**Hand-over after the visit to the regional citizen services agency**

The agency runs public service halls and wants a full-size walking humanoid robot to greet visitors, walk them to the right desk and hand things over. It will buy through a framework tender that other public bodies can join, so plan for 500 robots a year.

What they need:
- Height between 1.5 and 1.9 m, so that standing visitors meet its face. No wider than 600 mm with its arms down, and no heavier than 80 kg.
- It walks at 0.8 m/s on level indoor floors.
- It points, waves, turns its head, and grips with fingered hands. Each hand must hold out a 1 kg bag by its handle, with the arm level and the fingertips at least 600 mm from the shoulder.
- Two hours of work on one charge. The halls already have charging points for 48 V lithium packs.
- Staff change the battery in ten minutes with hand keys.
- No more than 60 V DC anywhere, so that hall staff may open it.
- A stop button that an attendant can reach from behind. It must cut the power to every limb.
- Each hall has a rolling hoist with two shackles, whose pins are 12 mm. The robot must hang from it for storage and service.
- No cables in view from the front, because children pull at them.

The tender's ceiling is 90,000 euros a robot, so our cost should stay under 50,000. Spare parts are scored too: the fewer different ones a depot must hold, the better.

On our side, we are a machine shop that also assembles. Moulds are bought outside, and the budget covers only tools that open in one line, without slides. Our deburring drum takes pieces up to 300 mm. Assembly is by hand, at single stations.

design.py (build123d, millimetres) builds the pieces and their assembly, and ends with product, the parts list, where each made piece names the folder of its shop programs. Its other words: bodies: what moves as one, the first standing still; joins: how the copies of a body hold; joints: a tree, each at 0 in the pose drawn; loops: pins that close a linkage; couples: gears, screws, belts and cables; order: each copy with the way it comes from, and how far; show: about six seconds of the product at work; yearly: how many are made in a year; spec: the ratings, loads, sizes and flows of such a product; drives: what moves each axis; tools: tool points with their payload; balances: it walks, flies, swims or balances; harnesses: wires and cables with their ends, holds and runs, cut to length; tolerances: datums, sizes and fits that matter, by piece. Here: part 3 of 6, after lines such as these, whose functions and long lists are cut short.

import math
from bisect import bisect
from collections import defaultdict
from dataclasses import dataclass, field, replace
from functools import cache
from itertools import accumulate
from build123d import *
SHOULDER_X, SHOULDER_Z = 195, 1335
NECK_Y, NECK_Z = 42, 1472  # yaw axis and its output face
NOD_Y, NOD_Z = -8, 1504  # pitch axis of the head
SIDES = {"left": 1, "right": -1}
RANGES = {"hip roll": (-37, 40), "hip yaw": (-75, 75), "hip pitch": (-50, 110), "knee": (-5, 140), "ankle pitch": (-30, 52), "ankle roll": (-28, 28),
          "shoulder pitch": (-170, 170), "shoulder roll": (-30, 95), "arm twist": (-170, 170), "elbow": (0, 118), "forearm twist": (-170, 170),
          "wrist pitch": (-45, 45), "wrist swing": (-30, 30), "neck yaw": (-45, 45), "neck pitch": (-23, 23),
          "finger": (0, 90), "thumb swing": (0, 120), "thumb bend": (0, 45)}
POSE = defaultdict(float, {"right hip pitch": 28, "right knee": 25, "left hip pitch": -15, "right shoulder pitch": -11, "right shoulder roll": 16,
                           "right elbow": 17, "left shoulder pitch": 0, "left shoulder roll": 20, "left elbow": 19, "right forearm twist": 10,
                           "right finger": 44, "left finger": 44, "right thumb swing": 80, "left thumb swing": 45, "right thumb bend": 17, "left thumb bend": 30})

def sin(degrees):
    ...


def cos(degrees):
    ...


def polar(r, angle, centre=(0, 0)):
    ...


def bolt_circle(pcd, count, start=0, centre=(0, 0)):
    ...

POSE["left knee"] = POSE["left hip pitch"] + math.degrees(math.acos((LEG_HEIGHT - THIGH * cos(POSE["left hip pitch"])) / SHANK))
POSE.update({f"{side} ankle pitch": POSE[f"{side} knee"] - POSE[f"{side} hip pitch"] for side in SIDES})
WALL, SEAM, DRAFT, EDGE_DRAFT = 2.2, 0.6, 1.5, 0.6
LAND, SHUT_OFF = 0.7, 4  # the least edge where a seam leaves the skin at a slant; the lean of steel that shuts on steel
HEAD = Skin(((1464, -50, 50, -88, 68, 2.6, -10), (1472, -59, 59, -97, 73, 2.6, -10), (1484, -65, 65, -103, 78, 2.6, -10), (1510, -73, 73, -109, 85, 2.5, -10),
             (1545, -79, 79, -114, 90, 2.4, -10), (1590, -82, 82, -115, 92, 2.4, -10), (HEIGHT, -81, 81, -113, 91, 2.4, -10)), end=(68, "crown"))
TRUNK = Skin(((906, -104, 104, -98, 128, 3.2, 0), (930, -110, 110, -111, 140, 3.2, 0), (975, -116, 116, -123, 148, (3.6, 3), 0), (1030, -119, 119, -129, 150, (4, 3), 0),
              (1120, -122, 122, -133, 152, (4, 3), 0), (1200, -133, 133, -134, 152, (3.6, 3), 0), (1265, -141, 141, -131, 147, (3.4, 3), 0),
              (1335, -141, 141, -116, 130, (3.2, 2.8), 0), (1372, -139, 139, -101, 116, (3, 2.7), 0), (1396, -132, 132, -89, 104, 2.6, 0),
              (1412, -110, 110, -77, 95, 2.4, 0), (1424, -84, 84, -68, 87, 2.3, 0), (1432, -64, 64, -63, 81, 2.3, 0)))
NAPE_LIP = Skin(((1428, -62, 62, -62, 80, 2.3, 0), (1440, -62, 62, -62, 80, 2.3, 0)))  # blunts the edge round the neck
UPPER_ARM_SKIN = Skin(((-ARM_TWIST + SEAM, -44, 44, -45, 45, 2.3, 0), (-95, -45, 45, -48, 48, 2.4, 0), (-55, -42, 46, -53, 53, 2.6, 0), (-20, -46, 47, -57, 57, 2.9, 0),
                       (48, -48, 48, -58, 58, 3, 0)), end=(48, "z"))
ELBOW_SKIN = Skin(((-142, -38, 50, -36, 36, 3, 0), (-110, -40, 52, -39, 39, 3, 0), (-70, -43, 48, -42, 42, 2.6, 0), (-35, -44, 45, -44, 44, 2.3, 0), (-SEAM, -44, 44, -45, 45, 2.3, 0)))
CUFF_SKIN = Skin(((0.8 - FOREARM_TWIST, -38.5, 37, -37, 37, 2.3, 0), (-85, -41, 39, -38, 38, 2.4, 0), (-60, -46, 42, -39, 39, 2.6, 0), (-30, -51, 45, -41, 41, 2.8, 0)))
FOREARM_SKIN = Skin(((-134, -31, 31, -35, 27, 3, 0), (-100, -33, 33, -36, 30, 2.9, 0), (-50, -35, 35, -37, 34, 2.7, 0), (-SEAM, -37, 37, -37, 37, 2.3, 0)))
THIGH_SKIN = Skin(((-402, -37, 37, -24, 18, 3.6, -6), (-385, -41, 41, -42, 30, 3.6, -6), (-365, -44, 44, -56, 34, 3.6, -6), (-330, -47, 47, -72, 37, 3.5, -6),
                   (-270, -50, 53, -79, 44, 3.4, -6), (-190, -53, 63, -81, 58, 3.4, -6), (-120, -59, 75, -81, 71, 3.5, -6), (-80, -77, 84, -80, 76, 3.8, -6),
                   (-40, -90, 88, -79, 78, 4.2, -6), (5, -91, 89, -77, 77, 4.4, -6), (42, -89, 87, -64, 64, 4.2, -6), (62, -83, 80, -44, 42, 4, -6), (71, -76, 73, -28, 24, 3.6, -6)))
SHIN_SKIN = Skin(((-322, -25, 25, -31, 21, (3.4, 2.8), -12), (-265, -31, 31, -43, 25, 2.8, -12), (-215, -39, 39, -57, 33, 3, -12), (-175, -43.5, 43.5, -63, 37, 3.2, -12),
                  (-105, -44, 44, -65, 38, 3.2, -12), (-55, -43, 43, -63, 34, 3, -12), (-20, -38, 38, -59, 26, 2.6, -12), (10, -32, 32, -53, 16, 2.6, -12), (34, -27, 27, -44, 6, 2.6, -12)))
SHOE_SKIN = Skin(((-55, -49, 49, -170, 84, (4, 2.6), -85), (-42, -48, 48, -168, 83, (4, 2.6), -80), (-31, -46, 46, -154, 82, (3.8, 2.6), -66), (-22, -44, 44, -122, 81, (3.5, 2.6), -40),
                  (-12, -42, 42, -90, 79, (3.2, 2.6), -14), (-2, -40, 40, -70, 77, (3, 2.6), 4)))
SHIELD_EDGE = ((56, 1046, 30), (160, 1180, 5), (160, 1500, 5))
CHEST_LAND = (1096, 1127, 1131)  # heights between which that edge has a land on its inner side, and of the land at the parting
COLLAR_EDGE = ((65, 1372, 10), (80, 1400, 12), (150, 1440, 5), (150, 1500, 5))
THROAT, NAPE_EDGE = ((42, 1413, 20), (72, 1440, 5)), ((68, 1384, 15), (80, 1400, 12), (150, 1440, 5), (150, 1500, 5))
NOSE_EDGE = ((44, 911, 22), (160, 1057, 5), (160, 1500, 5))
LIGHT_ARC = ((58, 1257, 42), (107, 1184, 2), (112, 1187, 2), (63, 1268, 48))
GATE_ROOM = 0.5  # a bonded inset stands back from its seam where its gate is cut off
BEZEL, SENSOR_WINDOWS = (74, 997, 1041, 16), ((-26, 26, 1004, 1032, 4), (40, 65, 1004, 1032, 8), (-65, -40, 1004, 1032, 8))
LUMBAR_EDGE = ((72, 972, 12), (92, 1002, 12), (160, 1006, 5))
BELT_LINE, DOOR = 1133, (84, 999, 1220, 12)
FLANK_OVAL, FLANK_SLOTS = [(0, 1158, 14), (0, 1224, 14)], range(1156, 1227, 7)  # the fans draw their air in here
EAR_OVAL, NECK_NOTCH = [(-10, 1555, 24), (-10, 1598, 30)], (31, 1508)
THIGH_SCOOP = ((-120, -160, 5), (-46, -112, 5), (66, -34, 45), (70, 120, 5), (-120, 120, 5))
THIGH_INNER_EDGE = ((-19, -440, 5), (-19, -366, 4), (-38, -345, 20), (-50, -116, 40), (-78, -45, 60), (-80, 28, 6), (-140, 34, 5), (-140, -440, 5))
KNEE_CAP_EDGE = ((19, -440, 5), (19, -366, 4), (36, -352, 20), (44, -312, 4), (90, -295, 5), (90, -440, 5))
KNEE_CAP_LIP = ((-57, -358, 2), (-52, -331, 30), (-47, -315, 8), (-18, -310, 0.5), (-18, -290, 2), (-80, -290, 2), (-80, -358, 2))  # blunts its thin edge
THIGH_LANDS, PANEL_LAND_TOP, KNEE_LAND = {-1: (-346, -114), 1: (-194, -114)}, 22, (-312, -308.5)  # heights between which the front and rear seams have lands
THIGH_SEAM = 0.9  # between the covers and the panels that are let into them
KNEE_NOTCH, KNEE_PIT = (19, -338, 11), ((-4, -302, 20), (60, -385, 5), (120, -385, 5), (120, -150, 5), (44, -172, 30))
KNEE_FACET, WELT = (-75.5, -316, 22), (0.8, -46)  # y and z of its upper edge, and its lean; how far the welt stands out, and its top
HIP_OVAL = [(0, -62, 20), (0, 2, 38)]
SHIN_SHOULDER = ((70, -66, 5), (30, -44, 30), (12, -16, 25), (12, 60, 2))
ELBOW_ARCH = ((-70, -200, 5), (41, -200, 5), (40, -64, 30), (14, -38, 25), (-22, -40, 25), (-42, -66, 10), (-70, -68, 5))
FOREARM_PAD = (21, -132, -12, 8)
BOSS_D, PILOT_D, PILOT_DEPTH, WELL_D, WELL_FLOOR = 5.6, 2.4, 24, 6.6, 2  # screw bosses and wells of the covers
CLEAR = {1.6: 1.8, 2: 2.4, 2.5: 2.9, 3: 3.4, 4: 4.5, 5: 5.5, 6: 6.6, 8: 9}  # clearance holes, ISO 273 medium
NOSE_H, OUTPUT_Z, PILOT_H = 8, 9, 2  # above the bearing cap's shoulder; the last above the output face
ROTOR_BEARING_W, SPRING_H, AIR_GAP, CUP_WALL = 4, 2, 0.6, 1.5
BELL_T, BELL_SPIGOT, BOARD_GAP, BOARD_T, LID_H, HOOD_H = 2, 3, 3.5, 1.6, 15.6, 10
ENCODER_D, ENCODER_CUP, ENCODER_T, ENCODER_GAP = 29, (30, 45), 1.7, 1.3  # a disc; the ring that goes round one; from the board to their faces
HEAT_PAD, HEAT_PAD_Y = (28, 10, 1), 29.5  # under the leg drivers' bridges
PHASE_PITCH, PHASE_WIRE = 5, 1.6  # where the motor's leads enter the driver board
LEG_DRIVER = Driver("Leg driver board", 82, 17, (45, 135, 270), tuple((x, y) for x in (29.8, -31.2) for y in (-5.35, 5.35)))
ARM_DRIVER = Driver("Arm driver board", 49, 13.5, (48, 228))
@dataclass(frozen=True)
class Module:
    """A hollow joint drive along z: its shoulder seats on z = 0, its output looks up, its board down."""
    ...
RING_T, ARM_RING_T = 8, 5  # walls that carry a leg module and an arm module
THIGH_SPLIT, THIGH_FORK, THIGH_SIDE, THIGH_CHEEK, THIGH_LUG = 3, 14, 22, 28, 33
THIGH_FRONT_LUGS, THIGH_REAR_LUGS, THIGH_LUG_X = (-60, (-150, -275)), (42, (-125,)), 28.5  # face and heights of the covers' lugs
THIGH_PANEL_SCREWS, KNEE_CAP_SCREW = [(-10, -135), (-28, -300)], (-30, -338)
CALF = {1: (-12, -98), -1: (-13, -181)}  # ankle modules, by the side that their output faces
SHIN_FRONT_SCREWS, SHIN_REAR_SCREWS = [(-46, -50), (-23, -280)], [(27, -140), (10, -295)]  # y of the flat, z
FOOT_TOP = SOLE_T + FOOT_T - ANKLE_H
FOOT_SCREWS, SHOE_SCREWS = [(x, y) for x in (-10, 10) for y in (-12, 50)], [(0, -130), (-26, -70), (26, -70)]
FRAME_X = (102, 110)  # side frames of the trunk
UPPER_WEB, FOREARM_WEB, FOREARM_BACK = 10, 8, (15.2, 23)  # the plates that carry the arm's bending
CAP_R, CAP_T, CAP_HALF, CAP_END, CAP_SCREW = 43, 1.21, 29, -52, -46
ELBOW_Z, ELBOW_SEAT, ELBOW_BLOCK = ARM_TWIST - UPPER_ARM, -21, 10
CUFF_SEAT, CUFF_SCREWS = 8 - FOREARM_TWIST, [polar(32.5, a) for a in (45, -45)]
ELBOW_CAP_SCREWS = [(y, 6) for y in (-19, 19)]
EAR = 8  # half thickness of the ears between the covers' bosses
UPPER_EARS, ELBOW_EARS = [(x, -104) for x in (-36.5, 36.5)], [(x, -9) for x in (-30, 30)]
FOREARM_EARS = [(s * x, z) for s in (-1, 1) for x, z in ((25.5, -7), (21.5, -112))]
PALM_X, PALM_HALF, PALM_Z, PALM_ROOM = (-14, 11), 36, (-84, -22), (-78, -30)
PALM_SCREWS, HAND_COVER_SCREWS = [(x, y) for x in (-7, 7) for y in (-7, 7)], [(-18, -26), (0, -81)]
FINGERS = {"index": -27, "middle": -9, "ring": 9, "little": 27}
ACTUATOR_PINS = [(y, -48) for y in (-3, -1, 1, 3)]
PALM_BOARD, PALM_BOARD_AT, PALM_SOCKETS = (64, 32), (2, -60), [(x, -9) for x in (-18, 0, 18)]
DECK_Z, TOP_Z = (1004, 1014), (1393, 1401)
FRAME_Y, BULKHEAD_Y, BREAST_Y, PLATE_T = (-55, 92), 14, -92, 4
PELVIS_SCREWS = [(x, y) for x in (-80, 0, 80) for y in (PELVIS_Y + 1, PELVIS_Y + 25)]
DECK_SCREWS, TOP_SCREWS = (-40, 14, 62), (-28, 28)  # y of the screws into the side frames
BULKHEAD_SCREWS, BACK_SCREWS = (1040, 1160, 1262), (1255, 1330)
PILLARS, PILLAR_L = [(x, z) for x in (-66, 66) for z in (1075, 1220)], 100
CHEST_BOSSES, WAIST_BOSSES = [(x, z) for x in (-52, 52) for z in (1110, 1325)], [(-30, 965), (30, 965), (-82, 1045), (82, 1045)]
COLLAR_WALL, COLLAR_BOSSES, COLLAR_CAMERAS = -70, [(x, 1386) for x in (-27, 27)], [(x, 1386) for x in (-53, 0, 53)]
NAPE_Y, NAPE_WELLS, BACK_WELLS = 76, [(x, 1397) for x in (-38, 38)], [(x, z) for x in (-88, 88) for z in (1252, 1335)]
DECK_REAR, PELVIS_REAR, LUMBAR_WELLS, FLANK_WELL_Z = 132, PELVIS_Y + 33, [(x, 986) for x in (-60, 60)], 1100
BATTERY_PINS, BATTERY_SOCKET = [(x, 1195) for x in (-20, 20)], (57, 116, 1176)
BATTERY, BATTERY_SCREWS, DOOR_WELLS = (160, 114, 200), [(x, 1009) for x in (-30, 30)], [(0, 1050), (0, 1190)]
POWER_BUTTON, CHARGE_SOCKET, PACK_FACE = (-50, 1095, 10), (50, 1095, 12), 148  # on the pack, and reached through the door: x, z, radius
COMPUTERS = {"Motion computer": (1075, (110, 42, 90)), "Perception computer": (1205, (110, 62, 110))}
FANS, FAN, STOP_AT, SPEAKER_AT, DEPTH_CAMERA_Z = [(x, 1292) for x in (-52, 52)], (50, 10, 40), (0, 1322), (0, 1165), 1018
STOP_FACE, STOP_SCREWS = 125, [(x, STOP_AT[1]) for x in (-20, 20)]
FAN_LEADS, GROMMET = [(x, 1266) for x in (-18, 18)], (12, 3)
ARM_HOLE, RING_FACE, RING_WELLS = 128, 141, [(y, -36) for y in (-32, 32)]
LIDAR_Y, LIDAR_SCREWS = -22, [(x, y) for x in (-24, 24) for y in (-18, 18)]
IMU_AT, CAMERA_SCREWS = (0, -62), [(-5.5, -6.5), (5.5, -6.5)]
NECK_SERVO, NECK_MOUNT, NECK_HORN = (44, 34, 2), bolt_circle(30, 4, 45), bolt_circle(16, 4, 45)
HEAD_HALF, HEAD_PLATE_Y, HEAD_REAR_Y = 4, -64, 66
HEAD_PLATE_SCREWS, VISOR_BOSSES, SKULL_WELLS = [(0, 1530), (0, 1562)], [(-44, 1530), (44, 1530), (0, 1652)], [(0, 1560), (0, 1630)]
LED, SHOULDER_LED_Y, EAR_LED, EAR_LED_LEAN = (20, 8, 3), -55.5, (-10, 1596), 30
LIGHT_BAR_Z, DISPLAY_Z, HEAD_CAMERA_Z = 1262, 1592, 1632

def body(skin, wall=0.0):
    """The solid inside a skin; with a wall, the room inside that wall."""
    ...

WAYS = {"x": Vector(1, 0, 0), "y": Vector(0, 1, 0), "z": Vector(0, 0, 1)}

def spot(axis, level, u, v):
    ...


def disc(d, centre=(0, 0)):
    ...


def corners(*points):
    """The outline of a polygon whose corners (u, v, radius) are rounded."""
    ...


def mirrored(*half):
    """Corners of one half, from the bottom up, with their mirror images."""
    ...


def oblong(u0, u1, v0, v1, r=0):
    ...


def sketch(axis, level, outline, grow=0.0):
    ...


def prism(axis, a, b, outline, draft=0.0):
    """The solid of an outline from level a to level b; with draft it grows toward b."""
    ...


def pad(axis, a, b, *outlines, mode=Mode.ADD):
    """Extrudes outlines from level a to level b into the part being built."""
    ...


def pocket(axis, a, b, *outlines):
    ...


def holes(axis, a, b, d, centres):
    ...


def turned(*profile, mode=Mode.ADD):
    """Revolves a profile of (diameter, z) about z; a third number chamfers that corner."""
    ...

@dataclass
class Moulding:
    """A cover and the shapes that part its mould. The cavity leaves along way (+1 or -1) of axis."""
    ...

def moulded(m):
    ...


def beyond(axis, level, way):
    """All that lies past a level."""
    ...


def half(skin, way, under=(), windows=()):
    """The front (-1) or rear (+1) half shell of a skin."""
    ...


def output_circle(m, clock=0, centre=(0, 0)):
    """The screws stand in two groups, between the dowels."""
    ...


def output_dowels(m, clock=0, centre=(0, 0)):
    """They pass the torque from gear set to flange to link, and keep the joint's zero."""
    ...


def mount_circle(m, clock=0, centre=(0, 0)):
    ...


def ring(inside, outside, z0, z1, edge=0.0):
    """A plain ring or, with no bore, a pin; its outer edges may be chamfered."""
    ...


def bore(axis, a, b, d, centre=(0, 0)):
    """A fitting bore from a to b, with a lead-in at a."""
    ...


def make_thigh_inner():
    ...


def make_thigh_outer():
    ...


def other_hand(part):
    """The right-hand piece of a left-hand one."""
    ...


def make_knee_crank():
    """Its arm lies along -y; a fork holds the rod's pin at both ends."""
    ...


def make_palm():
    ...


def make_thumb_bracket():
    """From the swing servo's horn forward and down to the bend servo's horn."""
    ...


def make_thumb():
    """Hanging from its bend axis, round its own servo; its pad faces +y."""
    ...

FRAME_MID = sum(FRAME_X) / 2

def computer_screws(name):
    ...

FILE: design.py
def make_pillar():
    """A hexagon standoff, tapped M4 at both ends."""
    with BuildPart() as pillar:
        pad("z", 0, PILLAR_L, [(*c, 0) for c in bolt_circle(8 / cos(30), 6)])
        holes("z", 0, 12, 4, [(0, 0)])
        holes("z", PILLAR_L - 12, PILLAR_L, 4, [(0, 0)])
    return pillar.part


def fan_screws(centre):
    return [(centre[0] + s * FAN[2] / 2, centre[1] + s * FAN[2] / 2) for s in (1, -1)]


def make_back_plate():
    front, rear = FRAME_Y[1], FRAME_Y[1] + PLATE_T
    with BuildPart() as plate:
        pad("y", front, rear, oblong(-FRAME_X[1], FRAME_X[1], 1243, 1344, 6))
        holes("y", front, rear, FAN[0] - 3, FANS)
        holes("y", front, rear, GROMMET[0], FAN_LEADS)
        holes("y", front + GROMMET[1], rear, GROMMET[0] + 5.5, FAN_LEADS)
        bore("y", front, rear, 16, STOP_AT)  # the stop button's lead
        holes("y", front, rear, CLEAR[4], [(s * FRAME_MID, z) for s in (1, -1) for z in BACK_SCREWS])
        holes("y", front, rear, 3, BACK_WELLS + STOP_SCREWS + [c for fan in FANS for c in fan_screws(fan)])
    return plate.part


def make_stop_bridge():
    """Holds the stop button just under the back cover."""
    foot, z = FRAME_Y[1] + PLATE_T, STOP_AT[1]
    with BuildPart() as bridge:
        pad("y", foot, STOP_FACE, oblong(-25, 25, z - 12, z + 12, 3))
        pocket("y", foot, STOP_FACE - PLATE_T, oblong(-15, 15, z - 20, z + 20))
        holes("y", foot, STOP_FACE, 16.2, [STOP_AT])  # 16 mm panel cut-out, IEC 60947-5-1
        holes("y", foot, STOP_FACE, CLEAR[3], STOP_SCREWS)
        holes("y", foot + 10, STOP_FACE, 6.5, STOP_SCREWS)
    return bridge.part


def make_grommet():
    hole, panel_t = GROMMET
    with BuildPart() as grommet:
        turned((hole - 4, -2, 0.4), (hole + 4, -2, 0.6), (hole + 4, 0), (hole, 0), (hole, panel_t), (hole + 4, panel_t), (hole + 4, panel_t + 2, 0.6), (hole - 4, panel_t + 2, 0.4))
    return grommet.part


NECK_FLOOR, NECK_CONE = NECK_Z - sum(NECK_SERVO[1:]), ((60, TOP_Z[1] + 20), (50, NECK_Z - 4))


def make_neck_column():
    with BuildPart() as column:
        turned((18, TOP_Z[1]), (NECK_CONE[0][0], TOP_Z[1]), NECK_CONE[0], (*NECK_CONE[1], 0.5), (NECK_SERVO[0] + 0.2, NECK_Z - 4, 0.5), (NECK_SERVO[0] + 0.2, NECK_FLOOR), (18, NECK_FLOOR))
        holes("z", TOP_Z[1], NECK_FLOOR, 4.2, NECK_MOUNT)
    return column.part


def make_neck_servo():
    """Its horn's face is z = 0."""
    d, long, proud = NECK_SERVO
    with BuildPart() as case:
        turned((0, -proud - long), (d, -proud - long, 0.8), (d, -proud, 0.8), (24.1, -proud), (24.1, -9), (0, -9))
        holes("z", -proud - long, 8 - proud - long, 3, NECK_MOUNT)
    return case.part


def make_neck_horn():
    with BuildPart() as horn:
        pad("z", -8.9, 0, disc(24))
        holes("z", -8, 0, 3, NECK_HORN)
    return horn.part


NOD_BACK = -HEAD_HALF - sum(NECK_SERVO[1:])


def make_neck_bracket():
    top = NECK_Z + 5
    with BuildPart() as bracket:
        pad("z", NECK_Z, top, [(NOD_BACK - 4, NOD_Y - 12, 0), (-24, NOD_Y - 8, 4), (0, NECK_Y, 14), (NOD_BACK - 4, NOD_Y + 12, 0)])
        pad("x", NOD_BACK - 4, NOD_BACK, [(NOD_Y - 12, top, 0), (NOD_Y + 12, top, 0), (NOD_Y, NOD_Z, 21)])
        holes("z", NECK_Z, top, CLEAR[3], [(x, NECK_Y + y) for x, y in NECK_HORN])
        holes("x", NOD_BACK - 4, NOD_BACK, CLEAR[3], [(NOD_Y + y, NOD_Z + z) for y, z in NECK_MOUNT])
    return bracket.part


def make_head_keel():
    with BuildPart() as keel:
        pad("x", -HEAD_HALF, HEAD_HALF, [(NOD_Y, NOD_Z, 15), (HEAD_REAR_Y - 6, 1552, 6), (HEAD_REAR_Y - 6, 1638, 6), (HEAD_PLATE_Y + 4, 1570, 4), (HEAD_PLATE_Y + 4, 1523, 4)])
        pocket("x", -HEAD_HALF, HEAD_HALF, corners((NOD_Y, 1522, 8), (52, 1558, 8), (52, 1624, 8), (-50, 1566, 8), (-50, 1532, 8)))
        holes("x", -HEAD_HALF, HEAD_HALF, CLEAR[3], [(NOD_Y + y, NOD_Z + z) for y, z in NECK_HORN])
        holes("y", HEAD_PLATE_Y, HEAD_PLATE_Y + 10, 3, HEAD_PLATE_SCREWS)
        holes("y", HEAD_REAR_Y, HEAD_REAR_Y - 10, 3, SKULL_WELLS)
    return keel.part


def make_face_plate():
    front = HEAD_PLATE_Y - PLATE_T
    with BuildPart() as plate:
        pad("y", front, HEAD_PLATE_Y, corners(*mirrored((52, 1522, 8), (52, 1632, 10), (20, 1659, 8))))
        pocket("y", front, HEAD_PLATE_Y, oblong(-30, 30, DISPLAY_Z - 8, DISPLAY_Z + 8, 5), oblong(-12, 12, HEAD_CAMERA_Z - 6, HEAD_CAMERA_Z + 6, 5))
        holes("y", front, HEAD_PLATE_Y, CLEAR[3], HEAD_PLATE_SCREWS + VISOR_BOSSES + [(s * x, z) for s in (1, -1) for x, z in ((38, DISPLAY_Z), (22.5, HEAD_CAMERA_Z))])
    return plate.part


# ================================================================ boards and bought electronics
def make_driver_board(driver):
    with BuildPart() as board:
        pad("z", 0, BOARD_T, disc(driver.d))
        pocket("z", 0, BOARD_T, disc(driver.bore), *(disc(3, c) for c in driver.pegs))
        holes("z", 0, BOARD_T, 2.2, driver.screws)
        holes("z", 0, BOARD_T, PHASE_WIRE + 0.2, driver.phases)
    return board.part


def make_plain_board(size, d, centres):
    with BuildPart() as board:
        pad("z", 0, BOARD_T, oblong(-size[0] / 2, size[0] / 2, -size[1] / 2, size[1] / 2, 3))
        holes("z", 0, BOARD_T, d, centres)
    return board.part


PALM_BOARD_PINS = [(y + u, z - PALM_BOARD_AT[1]) for y in FINGERS.values() for u, z in ACTUATOR_PINS]


def make_battery():
    wide, deep, high = BATTERY
    with BuildPart() as pack:
        pad("y", DECK_REAR + 4 - deep, DECK_REAR + 4, oblong(-wide / 2, wide / 2, DECK_Z[1], DECK_Z[1] + high, 6))
        pad("y", DECK_REAR, DECK_REAR + 4, oblong(-42, 42, DECK_Z[0] - 2, DECK_Z[1] + 10, 4))
        pocket("y", DECK_REAR - 16, DECK_REAR + 4, oblong(-42, 42, 1135, 1165, 8))  # grip
        pocket("y", 0, DECK_REAR + 4, oblong(BATTERY_SOCKET[0] - 23, wide, BATTERY_SOCKET[2], 1300, 4))  # the plug is pulled through the door
        pad("y", DECK_REAR, PACK_FACE, [POWER_BUTTON], [CHARGE_SOCKET])
        for (*centre, r), depth in ((POWER_BUTTON, 1), (CHARGE_SOCKET, 11)):
            holes("y", PACK_FACE, PACK_FACE - depth, 2 * r - 4, [centre])
        holes("y", 0, DECK_REAR + 14 - deep, 8.6, BATTERY_PINS)
        holes("y", DECK_REAR, DECK_REAR + 4, CLEAR[5], BATTERY_SCREWS)
        holes("y", DECK_REAR - 4, DECK_REAR + 4, 3, DOOR_WELLS)
    return pack.part


def make_computer(name):
    (z, (wide, deep, high)), back = COMPUTERS[name], BULKHEAD_Y - 8
    with BuildPart() as case:
        pad("y", back - deep, back, oblong(-wide / 2, wide / 2, z - high / 2, z + high / 2, 4))
        pocket("y", back - deep, back - deep + 10, *(oblong(x - 2.5, x + 2.5, z - high, z + high) for x in range(-44, 45, 8)))  # fins
        holes("y", back - 10, back, 4, computer_screws(name))
    return case.part


def make_lidar():
    with BuildPart() as lidar:
        pad("z", 0, 12, oblong(-32.5, 32.5, -32.5, 32.5, 16))
        turned((0, 12), (62, 12), (62, 20), (58, 22), (58, 36, 3), (0, 36))
        holes("z", 0, 7, 3, LIDAR_SCREWS)
    return lidar.part


def make_lidar_window():
    with BuildPart() as dome:
        with Locations((0, 0, 38)):
            Sphere(22)
        pocket("z", 0, 36, disc(60))
    return dome.part


def make_collar_camera(length):
    """Looks along -y from its back at y = 0."""
    with BuildPart() as camera:
        pad("y", -8, 0, oblong(-9, 9, -10, 8, 2))
        pad("y", -length, 0, disc(14))
        holes("y", -length, 1 - length, 9, [(0, 0)])
        holes("y", -5, 0, 2, CAMERA_SCREWS)
    return camera.part


def make_depth_camera(wide, high, deep, screws_z, baseline):
    with BuildPart() as camera:
        pad("y", -deep, 0, oblong(-wide / 2, wide / 2, -high / 2, high / 2, 5))
        holes("y", -deep, 0.6 - deep, 8, [(k * baseline / 2, 0) for k in (-1, 0, 1)])
        holes("y", -7, 0, 3, [(s * 22.5, screws_z) for s in (1, -1)])
    return camera.part


def make_display():
    with BuildPart() as display:
        pad("y", -22, 0, oblong(-44, 44, -26, 26, 3))
        pocket("y", -22, -21.5, oblong(-41, 41, -23, 23))
        holes("y", -7, 0, 3, [(s * 38, 0) for s in (1, -1)])
    return display.part


def make_imu():
    with BuildPart() as imu:
        pad("z", 0, 3, oblong(-19, 19, -12, 12, 3))
        pad("z", 3, 14, oblong(-11, 11, -12, 12, 2))
        holes("z", 0, 3, CLEAR[3], [(s * 15, 0) for s in (1, -1)])
    return imu.part


def make_speaker():
    with BuildPart() as speaker:
        pad("y", -2, 0, [(-28, 0, 5), (0, 0, 24), (28, 0, 5), (0, 0, 24)])
        pad("y", 0, 16, disc(38))
        add(prism("y", 5, -2, disc(12), 58), mode=Mode.SUBTRACT)
        holes("y", -2, 0, CLEAR[3], [(s * 28, 0) for s in (1, -1)])
    return speaker.part


def make_light_bar():
    with BuildPart() as bar:
        pad("y", -8, 0, oblong(-60, 60, -6, 6, 2))
    return bar.part


def make_led_module():
    long, wide, thick = LED
    with BuildPart() as module:
        pad("z", 0, thick, oblong(-long / 2, long / 2, -wide / 2, wide / 2, 1.5))
    return module.part


def make_fan():
    side, thick, pitch = FAN
    with BuildPart() as fan:
        pad("y", 0, thick, oblong(-side / 2, side / 2, -side / 2, side / 2, 4))
        pocket("y", 0, thick, *(corners((*polar(11, a), 1), (*polar(23, a + 12), 1), (*polar(23, a + 52), 1), (*polar(11, a + 36), 1)) for a in (360 * k / 7 for k in range(7))))
        holes("y", 0, thick, CLEAR[3], bolt_circle(pitch * math.sqrt(2), 4, 45))
    return fan.part


def make_stop_button():
    """Its panel is z = -4 to 0."""
    with BuildPart() as button:
        turned((0, -24), (16, -24), (16, 0), (22, 0), (22, 7), (14, 7), (14, 12), (30, 12), (30, 21, 4), (0, 21))
    return button.part


TIE_MOUNT = (9, 3.2)


def make_tie_mount():
    """The cable lies along x."""
    side, high = TIE_MOUNT
    with BuildPart() as mount:
        pad("z", 0, 1, oblong(-side / 2, side / 2, -side / 2, side / 2, 1.5))
        pad("y", -2, 2, oblong(-3, 3, 0, high, 0.6))
        pocket("y", -2, 2, oblong(-1.5, 1.5, 1, high - 0.9))
    return mount.part


def make_stop_nut():
    return ring(16, 22, -PLATE_T - 4, -PLATE_T, 0.5)


# ================================================================ covers
# Each *_shell() describes a cover for its piece and for its mould.
def grown(outline, by):
    return [(u, v, r + by) for u, v, r in outline]


def through(outline, by=0.0, axis="y"):
    """What lies within an outline, right through the robot."""
    return prism(axis, -250, 250, grown(outline, by))


def outside(outline, by=0.0, axis="y"):
    return prism(axis, -240, 240, oblong(-2000, 2000, -2000, 2000)) - through(outline, by, axis)


def narrowing(outline, way, by=0.0, level=0):
    """What lies within a seam on the front (-1) or the back (+1); the seam has its size at that level, and leans in by its draft."""
    return prism("y", level - way * 2, way * 190, grown(outline, by), -EDGE_DRAFT)


def widening(outline, way, by=0.0):
    return prism("y", -way * 10, way * 120, grown(outline, by), EDGE_DRAFT)


def around(outline, way, by=0.0):
    return prism("y", -way, way * 180, oblong(-2000, 2000, -2000, 2000)) - narrowing(outline, way, by)


def open_ends(skin, way):
    """Cuts the draft into a skin's two flat ends."""
    return around(oblong(-200, 200, skin.rows[0][0] + 0.05, skin.rows[-1][0] - 0.05, 5), way)


def both(*half_edge):
    return corners(*mirrored(*half_edge))


def panel(skin, axis, way, outline, raised=0.0):
    """A panel that is let into a skin or, if raised, bonded onto it."""
    outer, room = (body(skin, -raised), body(skin, -0.1)) if raised else (body(skin), body(skin, WALL))
    return Moulding(outer, room, axis, way, [], keep=prism(axis, 0, way * 250, outline))


def oval_inset(skin, oval):
    """A panel in the flank, with a flat at its foot for the gate."""
    inset, (_, z, r) = panel(skin, "x", 1, oval), oval[0]
    return replace(inset, keep=inset.keep - beyond("z", z - r + GATE_ROOM, -1))


def centred(half_width, z0, z1, r):
    return oblong(-half_width, half_width, z0, z1, r)


def seam_line(solid, outline, by, way, low, high, across=(-85, 85)):
    """Where a seam, grown by so much, meets a body's front (-1) or back (+1) between two heights: points (y, z) from the bottom up."""
    seam, count = sketch("y", 0, outline, by).outer_wire(), math.ceil((high - low) / 8)
    crossings = [Edge.make_line(*((x, 0, low + (high - low) * k / count) for x in across)).closest_points(seam)[0] for k in range(count + 1)]
    return [(way * max(way * p.Y for p, _ in solid.find_intersection_points(Axis(at, WAYS["y"]))), at.Z) for at in crossings]


def land(line, x0, x1, *rest):
    """Blunts a slanting seam: what lies to one side of its line, as seen from the flank; rest closes the outline from the line's top."""
    points = [spot("x", x0, *p) for p in (*line, *rest)]
    outline = Wire([Edge.make_spline(points[:len(line)]), *Wire.make_polygon([*points[len(line) - 1:], points[0]], close=False).edges()])
    return Solid.extrude(Face(outline), (x1 - x0, 0, 0))


def visor_shell():
    return half(HEAD, -1, [through(EAR_OVAL, 0.1, "x")]).boss(HEAD_PLATE_Y - PLATE_T, VISOR_BOSSES)


def skull_shell():
    return half(HEAD, 1, [through(EAR_OVAL, 0.1, "x")], [through(centred(NECK_NOTCH[0], 1400, NECK_NOTCH[1], 20))]).well(HEAD_REAR_Y, SKULL_WELLS)


def ear_light_shell():
    return oval_inset(HEAD, EAR_OVAL)


def trunk_half(way, neighbours, *windows, plugs=()):
    return replace(half(TRUNK, way, [through(disc(ARM_HOLE + 1, (0, SHOULDER_Z)), axis="x"), *neighbours], windows), plugs=list(plugs))


def neck_run_out(way):
    """Steel that leans over the trunk's flat top."""
    z, _, x, *_ = TRUNK.rows[-1]
    return prism("y", -way, way * 90, centred(x + 2, z - 28, z + 10, 10), -SHUT_OFF)


def collar_shell():
    lenses = [through(disc(15, c)) for c in COLLAR_CAMERAS]
    return trunk_half(-1, [narrowing(both(*THROAT), -1, SEAM)], around(both(*COLLAR_EDGE), -1, -SEAM), *lenses).boss(COLLAR_WALL, COLLAR_BOSSES)


def chest_shell():
    low, high, parting = CHEST_LAND
    line = seam_line(body(TRUNK, WALL), both(*SHIELD_EDGE), -2 * LAND, -1, low, high, (0, 150))
    lands = [land(line, s * 70, s * 200, (1, parting), (1, low - 20), (line[0][0] + 1, low - 10)) for s in (1, -1)]
    plugs = [narrowing(both(*COLLAR_EDGE), -1), narrowing(both(*LIGHT_ARC), -1, 0.4, -70)]
    return trunk_half(-1, [through(FLANK_OVAL, 0.1, "x"), neck_run_out(-1), *lands], around(both(*SHIELD_EDGE), -1), plugs=plugs).boss(BREAST_Y - PLATE_T, CHEST_BOSSES)


def flank_vent_shell():
    vent = oval_inset(TRUNK, FLANK_OVAL)
    vent.windows = [Compound([through(oblong(-8, 8, z - 1.6, z + 1.6, 1.5), axis="x") for z in FLANK_SLOTS])]
    return vent


def light_arc_shell():
    *lower, (x, z, r) = LIGHT_ARC
    return Moulding(body(TRUNK), body(TRUNK, WALL), "y", -1, [], keep=narrowing(both(*lower, (x, z - GATE_ROOM, r)), -1, 0.3, -70))


def waist_shell():
    eyes = [through(oblong(*w)) for w in SENSOR_WINDOWS]
    return trunk_half(-1, [], around(both(*NOSE_EDGE), -1), *eyes, plugs=[narrowing(both(*SHIELD_EDGE), -1, SEAM)]).boss(BREAST_Y - PLATE_T, WAIST_BOSSES)


def bezel_shell():
    bezel = panel(TRUNK, "y", -1, centred(*BEZEL), raised=1.8)
    bezel.windows = [through(oblong(*w)) for w in SENSOR_WINDOWS]
    return bezel


def nape_shell():
    nape = trunk_half(1, [], around(both(*NAPE_EDGE), 1, -SEAM), open_ends(TRUNK, 1))
    nape.room += body(NAPE_LIP)
    return nape.well(NAPE_Y, NAPE_WELLS)


def back_shell():
    vents = Compound([through(oblong(x - 22, x + 22, z + v - 2, z + v + 2, 2)) for x, z in FANS for v in range(-16, 17, 8)])
    neighbours = [narrowing(centred(200, 800, BELT_LINE, 5), 1), narrowing(both(*NAPE_EDGE), 1), through(FLANK_OVAL, SEAM / 2, "x")]
    eyes = [through(oblong(s * FRAME_X[0], s * FRAME_X[1], 1354, TOP_Z[0], 0.5), 1) for s in (1, -1)]
    return trunk_half(1, neighbours, through(centred(*DOOR), SEAM), through(disc(32, STOP_AT)), vents, *eyes).well(FRAME_Y[1] + PLATE_T, BACK_WELLS)


def lumbar_shell():
    lumbar = trunk_half(1, [], around(both(*LUMBAR_EDGE, (160, BELT_LINE - SEAM, 5)), 1), through(centred(*DOOR), SEAM))
    return lumbar.well(PELVIS_REAR, LUMBAR_WELLS).well(FRAME_Y[1], [(s * FRAME_MID, FLANK_WELL_Z) for s in (1, -1)])


def door_shell():
    door = panel(TRUNK, "y", 1, centred(*DOOR))
    door.windows = [through([opening], 1) for opening in (POWER_BUTTON, CHARGE_SOCKET)]
    return door.well(DECK_REAR + 4, DOOR_WELLS)


def dish(axis, base, top, outline, draft, wall=WALL, blend=False):
    """A shallow cap with a flat top of that outline and sloping sides."""
    way = 1 if top > base else -1
    room = prism(axis, top - way * wall, base - 2 * way, grown(outline, wall * (sin(draft) - 1) / cos(draft)), draft)
    if blend:
        room = room.fillet(wall / 2, room.faces().sort_by(lambda face: way * face.center().dot(WAYS[axis]))[-1].edges())
    return Moulding(prism(axis, top, base - way, outline, draft), room, axis, way, [beyond(axis, base, -way)])


def shoulder_ring_shell():
    shell = dish("x", FRAME_X[1], RING_FACE, disc(ARM_HOLE - 1.5), 1, blend=True)
    lamps = [oblong(s * (SHOULDER_LED_Y - 2.5), s * (SHOULDER_LED_Y + 1.5), -6, 6, 1) for s in (1, -1)]  # one for each shoulder
    shell.windows = [prism("x", RING_FACE - 4, RING_FACE + 1, opening, 1) for opening in (disc(58), *lamps)]
    return shell.well(FRAME_X[1], RING_WELLS)


def make_shoulder_light():
    with BuildPart() as guide:
        pad("z", 0, 4, disc(ARM_HOLE - 2))
        holes("z", 0, 4, ARM_HOLE - 20, [(0, 0)])  # the shoulder cap's corners turn inside it
        pad("z", 0, 4, oblong(0, ARM_HOLE, -31, 31), mode=Mode.INTERSECT)
    return guide.part


def upper_arm_shell(way):
    slot = prism("y", way * (CAP_HALF + 1.5), -way * 5, corners((-90, -80, 6), (-20, -80, 6), (10, -20, 6), (90, -20, 6), (90, 90, 6), (-90, 90, 6)), 2)
    shell = half(UPPER_ARM_SKIN, way, [slot])
    return (shell.well if way > 0 else shell.boss)(way * EAR, UPPER_EARS)


def elbow_shell(way):
    lobe = outside([(0, ELBOW_Z + 4, 33), (60, 0, 5), (-60, 0, 5)], axis="x")
    shell = half(ELBOW_SKIN, way, windows=[widening(corners(*ELBOW_ARCH), way), lobe, open_ends(ELBOW_SKIN, way)])
    return (shell.well if way > 0 else shell.boss)(way * EAR, ELBOW_EARS)


def elbow_cap_shell():
    side = ELBOW_SEAT - OUTPUT_Z - FOREARM_WEB
    cap = dish("x", side, side - 10, [(0, 0, 25), (0, -24, 12)], 15, 1.8)
    cap.under.append(prism("x", side - 4, side + 1, oblong(-5, 5, -60, -20, 2), 5))  # cable way
    return cap.well(side, ELBOW_CAP_SCREWS)


def hood_shell():
    """Covers the forearm's driver board, under the elbow; its plugs pass the slot."""
    top = BOARD_T + HOOD_H
    hood = dish("z", -1, top, disc(ARM_DRIVER.d + 4.6), 2, 1.5, blend=True)
    hood.windows = [prism("z", top - 2, top + 1, oblong(-23, 23, -7.5, 7.5, 2), 1)]
    hood.bosses, hood.wells = ([prism("z", BOARD_T, top, disc(d, c), 0.6) for c in ARM_DRIVER.screws] for d in (5, 2.2))
    return hood


def cuff_shell():
    floor = CUFF_SEAT - ARM_RING_T
    mouth = through(corners((-60, -76, 5), (-32, -66, 10), (-12, -42, 14), (60, -42, 5), (60, 20, 5), (-60, 20, 5)), axis="x")
    openings = [prism("z", floor + 1, floor - 4, disc(d, c), 1) for d, c in ((58, (0, 0)), *((CLEAR[2], c) for c in CUFF_SCREWS))]
    return Moulding(body(CUFF_SKIN), body(CUFF_SKIN, WALL) - beyond("z", floor, -1), "z", -1, [mouth + beyond("z", -41, 1)], openings)


def forearm_shell(way):
    shell = half(FOREARM_SKIN, way, windows=[open_ends(FOREARM_SKIN, way)])
    return (shell.well if way > 0 else shell.boss)(way * EAR, FOREARM_EARS)


def forearm_pad_shell():
    return panel(FOREARM_SKIN, "y", -1, centred(*FOREARM_PAD), raised=1.8)


def hand_cover_shell():
    low, top = PALM_Z
    outline = corners((1 - PALM_HALF, low - 1, 3), (PALM_HALF - 1, low - 1, 3), (PALM_HALF - 1, top - 1, 10), (1 - PALM_HALF, top - 1, 10))
    return dish("x", PALM_X[1], PALM_X[1] + 5, outline, 12, 1.6).well(PALM_X[1], HAND_COVER_SCREWS)


def knee_pit():
    """The hollow that takes the calf in a crouch."""
    return through(corners(*KNEE_PIT), axis="x")


def knee_facet(depth):
    """What lies in front of the bevel over the knee's notch, or of a plane so far behind it."""
    y, z, lean = KNEE_FACET
    return Pos(0, y, z) * Rot(lean, 0, 0) * prism("y", depth, -30, oblong(-60, 60, -80, 30))

def thigh_shell(way):
    wide, top, r = KNEE_NOTCH
    windows = [widening(corners(*edge), way, SEAM / 3) for edge in (THIGH_INNER_EDGE, KNEE_CAP_EDGE, THIGH_SCOOP)]
    (low, high), parting = THIGH_LANDS[way], THIGH_SKIN.rows[0][6] - way
    inner = seam_line(body(THIGH_SKIN, WALL), corners(*THIGH_INNER_EDGE), THIGH_SEAM + LAND, way, low, high)
    lands = [land(inner, -THIGH_LUG, -150, (inner[-1][0], high + 4), (parting, high + 10), (parting, low - 6))]
    if way > 0:
        y, heights = THIGH_REAR_LUGS
        return half(THIGH_SKIN, way, lands, [*windows, knee_pit(), beyond("z", -300, -1)]).well(y, [(s * THIGH_LUG_X, z) for s in (1, -1) for z in heights])
    y, heights = THIGH_FRONT_LUGS
    outer = seam_line(body(THIGH_SKIN, WALL), corners(*KNEE_CAP_EDGE), THIGH_SEAM + LAND, way, low, KNEE_LAND[0])
    lands.append(land(outer, THIGH_LUG, 150, (parting, KNEE_LAND[1]), (parting, low - 6)))
    front = half(THIGH_SKIN, way, lands, [*windows, through(centred(wide, -440, top, r))]).boss(y, [(s * THIGH_LUG_X, z) for s in (1, -1) for z in heights])
    return replace(front, outer=front.outer - knee_facet(0), room=front.room - knee_facet(WALL))


def thigh_flank(way, edge, screws):
    shell = Moulding(body(THIGH_SKIN), body(THIGH_SKIN, WALL), "x", way, [], [knee_pit()]).well(way * THIGH_SIDE, screws)
    shell.under = [outside(corners(*edge)) - shell.bosses]
    return shell


def thigh_panel_shell():
    shell = thigh_flank(-1, THIGH_INNER_EDGE, THIGH_PANEL_SCREWS)
    for way, (low, _) in THIGH_LANDS.items():
        line = seam_line(shell.outer, corners(*THIGH_INNER_EDGE), -LAND, way, low - 4, PANEL_LAND_TOP)
        shell.windows.append(land(line, 0, -150, (way * 100, PANEL_LAND_TOP + 40), (way * 100, low - 4)))
    return shell


def knee_cap_shell():
    cap = thigh_flank(1, KNEE_CAP_EDGE, [KNEE_CAP_SCREW])
    cap.windows.append(through(corners(*KNEE_CAP_LIP), axis="x"))
    cap.under.append(prism("x", 0, 90, oblong(-120, 120, -450, THIGH_SKIN.rows[0][0] + 1.5, 5), -EDGE_DRAFT))
    return cap


def hip_pad_shell():
    return panel(THIGH_SKIN, "x", 1, HIP_OVAL, raised=1.8)


def shin_front_shell():
    shell = half(SHIN_SKIN, -1, windows=[outside(both((70, -400, 5), *SHIN_SHOULDER))])
    for y, z in SHIN_FRONT_SCREWS:
        shell.boss(y, [(0, z)])
    return shell


def shin_rear_shell():
    top = through(corners((-30, -46, 5), (8, -56, 20), (60, -108, 5), (60, 60, 5), (-30, 60, 5)), axis="x")
    cranks = [prism("x", s * 13.4, s * 60, corners((11, z - 105, 14), (70, z - 125, 5), (70, z + 75, 5), (11, z + 52, 14))) for s, (_, z) in CALF.items()]
    shell = half(SHIN_SKIN, 1, windows=[top, *cranks])
    for y, z in SHIN_REAR_SCREWS:
        shell.well(y, [(0, z)])
    return shell


def shoe_shell():
    welt = body(SHOE_SKIN, -WELT[0]) - beyond("z", WELT[1], 1)
    return Moulding(body(SHOE_SKIN) + welt, body(SHOE_SKIN, WALL), "z", 1, [beyond("z", SHOE_SKIN.rows[0][0] + 0.2, -1)]).boss(FOOT_TOP, SHOE_SCREWS)


def make_right_thigh_inner():
    return other_hand(make_thigh_inner())


def make_right_thigh_outer():
    return other_hand(make_thigh_outer())


def make_right_knee_crank():
    return other_hand(make_knee_crank())


def make_right_palm():
    return other_hand(make_palm())


def make_right_thumb_bracket():
    return other_hand(make_thumb_bracket())


def make_right_thumb():
    return other_hand(make_thumb())


def make_visor_window():
    return moulded(visor_shell())


def make_head_shell():
    return moulded(skull_shell())


@cache
def make_ear_light():
    return moulded(ear_light_shell())


def make_right_ear_light():
    return other_hand(make_ear_light())


def make_collar():
    return moulded(collar_shell())


def make_chest_cover():
    return moulded(chest_shell())


@cache
def make_flank_vent():
    return moulded(flank_vent_shell())


def make_right_flank_vent():
    return other_hand(make_flank_vent())


def make_chest_light_guide():
    return moulded(light_arc_shell())


def make_waist_cover():
    return moulded(waist_shell())


def make_sensor_bezel():
    return moulded(bezel_shell())


def make_nape_cover():
    return moulded(nape_shell())


def make_back_cover():
    return moulded(back_shell())


def make_lumbar_cover():
    return moulded(lumbar_shell())


def make_battery_door():
    return moulded(door_shell())


def make_shoulder_ring():
    return moulded(shoulder_ring_shell())


@cache
def make_upper_arm_front_cover():
    return moulded(upper_arm_shell(-1))


def make_right_upper_arm_front_cover():
    return other_hand(make_upper_arm_front_cover())


@cache
def make_elbow_front_cover():
    return moulded(elbow_shell(-1))


def make_right_elbow_front_cover():
    return other_hand(make_elbow_front_cover())


def make_forearm_front_cover():
    return moulded(forearm_shell(-1))


@cache
def make_thigh_front_cover():
    return moulded(thigh_shell(-1))


def make_right_thigh_front_cover():
    return other_hand(make_thigh_front_cover())


def make_shin_front_cover():
    return moulded(shin_front_shell())


@cache
def make_upper_arm_rear_cover():
    return moulded(upper_arm_shell(1))


def make_right_upper_arm_rear_cover():
    return other_hand(make_upper_arm_rear_cover())


@cache
def make_elbow_rear_cover():
    return moulded(elbow_shell(1))


def make_right_elbow_rear_cover():
    return other_hand(make_elbow_rear_cover())


def make_forearm_rear_cover():
    return moulded(forearm_shell(1))


@cache
def make_thigh_rear_cover():
    return moulded(thigh_shell(1))


def make_right_thigh_rear_cover():
    return other_hand(make_thigh_rear_cover())


def make_shin_rear_cover():
    return moulded(shin_rear_shell())


def make_driver_hood():
    return moulded(hood_shell())


def make_elbow_cap():
    return moulded(elbow_cap_shell())


@cache
def make_cuff():
    return moulded(cuff_shell())


def make_right_cuff():
    return other_hand(make_cuff())


def make_forearm_pad():
    return moulded(forearm_pad_shell())


@cache
def make_hand_cover():
    return moulded(hand_cover_shell())


def make_right_hand_cover():
    return other_hand(make_hand_cover())


@cache
def make_inner_thigh_panel():
    return moulded(thigh_panel_shell())


def make_right_inner_thigh_panel():
    return other_hand(make_inner_thigh_panel())


@cache
def make_knee_cap():
    return moulded(knee_cap_shell())


def make_right_knee_cap():
    return other_hand(make_knee_cap())


@cache
def make_hip_pad():
    return moulded(hip_pad_shell())


def make_right_hip_pad():
    return other_hand(make_hip_pad())


def make_shoe():
    return moulded(shoe_shell())


# ================================================================ assembly
PLACES, BODIES = defaultdict(list), defaultdict(list)
JOINTS, JOINS, LOOPS, COUPLES, DRIVES, TOOLS, ORDER = [], [], [], [], [], [], []
BENCH = [ORDER]  # the steps being written: the robot's, or those of a group built aside
X, Y, Z = Vector(1, 0, 0), Vector(0, 1, 0), Vector(0, 0, 1)


def listed(vector, digits=3):
    return [round(v, digits) + 0.0 for v in vector]


def solve(gap, low, high):
    """Where gap() is zero between two angles."""
    for _ in range(50):
        middle = (low + high) / 2
        low, high = (middle, high) if gap(middle) * gap(low) > 0 else (low, middle)
    return low


class Link:
    """Sizes are given for the left side; s = -1 mirrors them."""

    def __init__(self, name, frame, s=1, rest=None):
        self.name, self.frame, self.s, self.rest = name, frame, s, rest or frame

    def local(self, v):
        v = Vector(v)
        return Vector(self.s * v.X, v.Y, v.Z)

    def point(self, p):
        return (self.frame * Pos(self.local(p))).position

    def way(self, v):
        return (self.point(v) - self.frame.position).normalized()

    def on(self, origin=(0, 0, 0), z=Z, x=None):
        """The same body, seen from a seat on it."""
        return Link(self.name, self.frame * Plane(self.local(origin), x_dir=x and self.local(x), z_dir=self.local(z)).location)

    def side(self, s):
        return Link(self.name, self.frame, s, self.rest)

    def carried(self, other):
        """This seat as it has turned with the next link."""
        return Link(other.name, other.frame * other.rest.inverse() * self.frame)

    def put(self, piece, place=Location()):
        PLACES[piece].append(self.frame * place)
        BODIES[self.name].append(f"{piece}-{len(PLACES[piece])}")
        return BODIES[self.name][-1]

    def step(self, copies, way, travel, turn_off=None):
        """The way in, told from the place outward; it may turn off to one side."""
        how = {"path": [listed(self.way(way) * travel), listed(self.way(turn_off) * 100)]} if turn_off else {"from": listed(self.way(way), 6), "travel": travel}
        BENCH[-1].append({"put": list(copies), **how})

    def fit(self, piece, way=None, travel=60, place=Location(), **joins):
        """Puts one copy on from a way, and joins it: press=other, glue=other."""
        copy = self.put(piece, place)
        self.step([copy], way, travel) if way else BENCH[-1].append({"put": [copy]})
        JOINS.extend([copy, other, how] for how, other in joins.items())
        return copy

    def handed(self, piece):
        return f"{'Left' if self.s > 0 else 'Right'} {piece}"

    def screws(self, piece, axis, level, way, centres, spare=1, turn_off=None):
        """Screws whose heads bear at a level and look along way. Cap screws are of class 12.9, button screws of 10.9; both have a polyamide patch (DIN 267-28), which doesn't harm the covers."""
        copies = [self.on(spot(axis, level, *c), WAYS[axis] * way).put(piece if "Tapping" in piece else f"{piece}, lock patch") for c in centres]
        self.step(copies, WAYS[axis] * way, float(piece.rpartition("x")[2]) + spare, turn_off)
        return copies

    def pin(self, piece, start, way, into, travel=None):
        """A pin or bush that reaches from start along way, and is pressed in from that side."""
        return self.on(start, way).fit(piece, Z, travel or 30, press=into)

    def bush(self, piece, face, way, into, mouth):
        """A flanged bush that comes in by a fork's mouth and is pressed outward, its joint across the load."""
        copy = self.on(face, -way, mouth).put(piece)
        self.step([copy], -way, 10, mouth)
        JOINS.append([copy, into, "press"])

    def bearing(self, size, way, travel, outer=None, inner=None, runs=None):
        """Both rings of a bearing; the inner one turns with the body runs."""
        rings = self.put(f"{size} outer ring"), Link(runs, self.frame).put(f"{size} inner ring")
        self.step(rings, way, travel)
        JOINS.extend([ring, seat, "press"] for ring, seat in zip(rings, (outer, inner)) if seat)  # seats of nominal size are transition fits, with shoulders to hold them
        return rings

    def joint(self, name, moves, at, axis, angle=0.0, limits=None):
        rest, (x, y, z) = self.frame * Pos(self.local(at)), Vector(axis)
        link = Link(moves, rest * Location((0, 0, 0), (x, self.s * y, self.s * z), angle), self.s, rest)
        JOINTS.append({"name": name, "type": "hinge", "on": self.name, "moves": moves, "at": listed(rest.position), "axis": listed(self.way(axis) * self.s, 6)})
        if limits:
            JOINTS[-1]["range"] = [round(end - angle, 1) for end in limits]
        return link

    def axis(self, side, kind, moves, at, axis):
        name = f"{side} {kind}".strip()
        return self.joint(name, f"{side} {moves}".strip(), at, axis, POSE[name], RANGES[kind])


def aside(name):
    BENCH[-1].append({"group": name, "steps": []})
    BENCH.append(BENCH[-1][-1]["steps"])


def bring(link, way, travel, turn_off=None):
    """Closes the group that was built aside, and puts it on."""
    BENCH.pop()
    link.step(["@" + BENCH[-1][-1]["group"]], way, travel, turn_off)


def drive(joint, by, rated, peak, speed, **more):
    DRIVES.append({"joint": joint, "by": list(by), "rated": rated, "peak": peak, "speed": speed, **more})


@dataclass
class Fitted:
    """A module in its joint."""
    m: Module
    seat: Link
    output: Link
    housing: str
    board: str
    motor: tuple

    def close(self, turn_off=None):
        """The lid goes on once the cables are plugged."""
        self.seat.fit(f"{self.m.name} lid", -Z, 20)
        self.seat.screws("Cap screw M3x10", "z", self.m.end - BELL_T - 2, -1, self.m.lid_circle, 15 if turn_off else 8, turn_off)

    def bolt(self, screw, thickness, spare=1, turn_off=None):
        self.output.screws(screw, "z", OUTPUT_Z + thickness, 1, output_circle(self.m), spare, turn_off)


def build_module(m, joint, seat, driven, screw, wall, drives=True, clock=0, driver=None, hood=0):
    """Builds a module aside from its nose backward, and bolts it into its seat. Its output is turned by clock, to meet the link's dowel holes."""
    output, name = seat.carried(driven).on(x=(*polar(1, clock), 0)), m.name
    rotor, bearing = seat.joint(f"{joint} rotor", f"{joint} rotor", (0, 0, 0), Z), f"Rotor bearing {m.shaft[0]}"

    def front_bearing(way):
        return output.on((0, 0, m.spring_z - ROTOR_BEARING_W)).bearing(bearing, way, 40, runs=rotor.name)[1]

    def spring(way):
        output.fit(f"Wave spring {m.shaft[1]}", way, 40, Pos(0, 0, m.spring_z))

    def rotor_hub():
        hub = rotor.fit(f"{name} rotor hub", -Z, press=sun, glue=sun)  # retaining compound
        return hub, rotor.fit(f"{name} motor rotor", -Z, glue=hub), seat.on((0, 0, m.end)).bearing(bearing, -Z, 20, inner=hub, runs=rotor.name)[0]

    aside(f"{joint} module")
    cap = seat.fit(f"{name} bearing cap")
    _, race = seat.bearing(f"{name} crossed roller bearing", -Z, 70, cap, runs=driven.name)
    aside(f"{joint} output")
    flange = output.fit(f"{name} output flange", press=race)  # while the inner ring's back is still open to the anvil
    for c in output_dowels(m):
        output.pin(f"Hardened dowel {m.output[2]}x{m.output[4]}", (*c, (OUTPUT_Z - m.output[4]) / 2), Z, flange)
    output.fit(f"{name} O-ring", Z, 10)
    bring(seat, Z, 30)
    case, carrier, sun = seat.put(f"{name} reducer case"), output.put(f"{name} reducer output"), rotor.put(f"{name} reducer input")
    if m.planetary:  # the rotor and its bearings are pressed together on the gear set
        aside(f"{joint} gear set")
        BENCH[-1].append({"put": [case, carrier, sun]})
        hub, magnets, rear = rotor_hub()
        front = front_bearing(Z)
        spring(Z)
        bring(seat, -Z, 70)
    else:
        seat.step([carrier], -Z, 70)
    housing = seat.fit(f"{name} housing", -Z, 70)
    seat.screws("Cap screw M{}x{}".format(*m.cap_screws[2:]), "z", m.cap_seat, 1, m.cap_circle)
    if m.spline:
        spring(-Z)
        front = front_bearing(-Z)
        seat.step([case, sun], -Z, 70)
        seat.screws("Button screw M3x12", "z", m.tail_z, -1, m.spline_circle)
        hub, magnets, rear = rotor_hub()
    stack, windings = seat.put(f"{name} motor stator"), seat.put(f"{name} motor windings")
    seat.step([stack, windings], -Z, 60)
    bell = seat.fit(f"{name} end bell", -Z, 20, **{"press" if m.planetary else "glue": rear})
    seat.screws("Button screw M3x8" if m.driver is LEG_DRIVER else "Cap screw M2x6", "z", m.end - BELL_T, -1, m.bell_circle)
    rotor.fit(f"Motor encoder {'cup' if m.planetary else 'disc'} {m.shaft[0]}", -Z, 20, Pos(0, 0, m.board_z + ENCODER_GAP), glue=hub)
    tube = output.fit(f"{name} cable tube", Z, 80, glue=flange)
    wheel, posts = f"Output encoder disc {m.tube:.0f}", seat.on((0, 0, m.board_z), -Z, X)
    if m.planetary:
        output.fit(wheel, -Z, 20, Pos(0, 0, m.board_z + ENCODER_GAP), glue=tube)
    if m.driver is LEG_DRIVER:
        seat.fit("Thermal pad", -Z, 10, Pos(0, -HEAT_PAD_Y, m.board_z), glue=bell)
    board = posts.fit((driver or m.driver).name, Z, 20, solder=windings)
    if m.spline:
        output.on((0, 0, m.board_z - BOARD_T - ENCODER_GAP), -Z).fit(wheel, Z, 20, glue=tube)
    if hood:
        posts.fit("Driver hood", Z, 20)
    posts.screws(f"Cap screw M2x{6 + hood}", "z", BOARD_T + hood, 1, m.driver.screws)
    JOINS.extend([[front, hub, "press"], [stack, housing, "glue"]])
    bring(seat, -Z, *((14, -X) if joint.endswith(" arm twist") else (60,)))
    seat.screws(screw, "z", wall, 1, mount_circle(m))
    COUPLES.append({"follows": rotor.name, "drive": joint, "ratio": m.ratio * round(seat.way(Z).dot(Vector(next(j["axis"] for j in JOINTS if j["name"] == joint)))),
                    "between": [sun, carrier], "unit": True})
    if drives:
        drive(joint, (windings, magnets), *m.rating)
    MODULES[joint] = Fitted(m, seat, output, housing, board, (windings, magnets))
    return MODULES[joint]


MODULES, LINKS, NAMED = {}, {}, {}


def pair_of_covers(link, front, rear, ears, screw="Tapping screw 2.9x25"):
    link.fit(front, -Y, 80)
    link.fit(rear, Y, 80)
    link.screws(screw, "y", EAR + WELL_FLOOR, 1, ears)


def build_frame(trunk):
    aside("frame")
    NAMED["deck"] = trunk.fit("Base deck")
    for side, s in SIDES.items():
        NAMED[side, "frame"] = trunk.fit("Side frame", Z, place=Pos(s * FRAME_MID, 0, 0))
        trunk.screws("Button screw M4x20", "z", DECK_Z[0], -1, [(s * FRAME_MID, y) for y in DECK_SCREWS])
    NAMED["bulkhead"] = trunk.fit("Bulkhead", Y, 130)
    for x, z in BATTERY_PINS:
        trunk.pin("Hardened dowel 8x24", (x, BULKHEAD_Y - 8, z), Y, NAMED["bulkhead"])
    for s in SIDES.values():
        trunk.side(s).screws("Button screw M4x16", "x", FRAME_X[1], 1, [(BULKHEAD_Y - 4, z) for z in BULKHEAD_SCREWS])
    bring(trunk, Z, 30)
    trunk.screws("Button screw M6x16", "z", DECK_Z[1] - 4, 1, PELVIS_SCREWS)


def build_rod(name, hanger, top, holder, bottom, across):
    """A strut between two ball studs: a ball joint at its top, a loop at its bottom. Gives its seat, z along it from the top ball."""
    along = (top - bottom).normalized()
    JOINTS.append({"name": name, "type": "ball", "on": hanger.name, "moves": name, "at": listed(top), "axis": listed(along, 6),
                   "range": [-90, 90]})  # the eye turns freely about its stud, and tilts 34 degrees across it
    LOOPS.append({"type": "ball", "between": [name, holder.name], "at": listed(bottom), "axis": listed(along, 6)})
    return Link(name, Plane(top, across - along * across.dot(along), along).location)
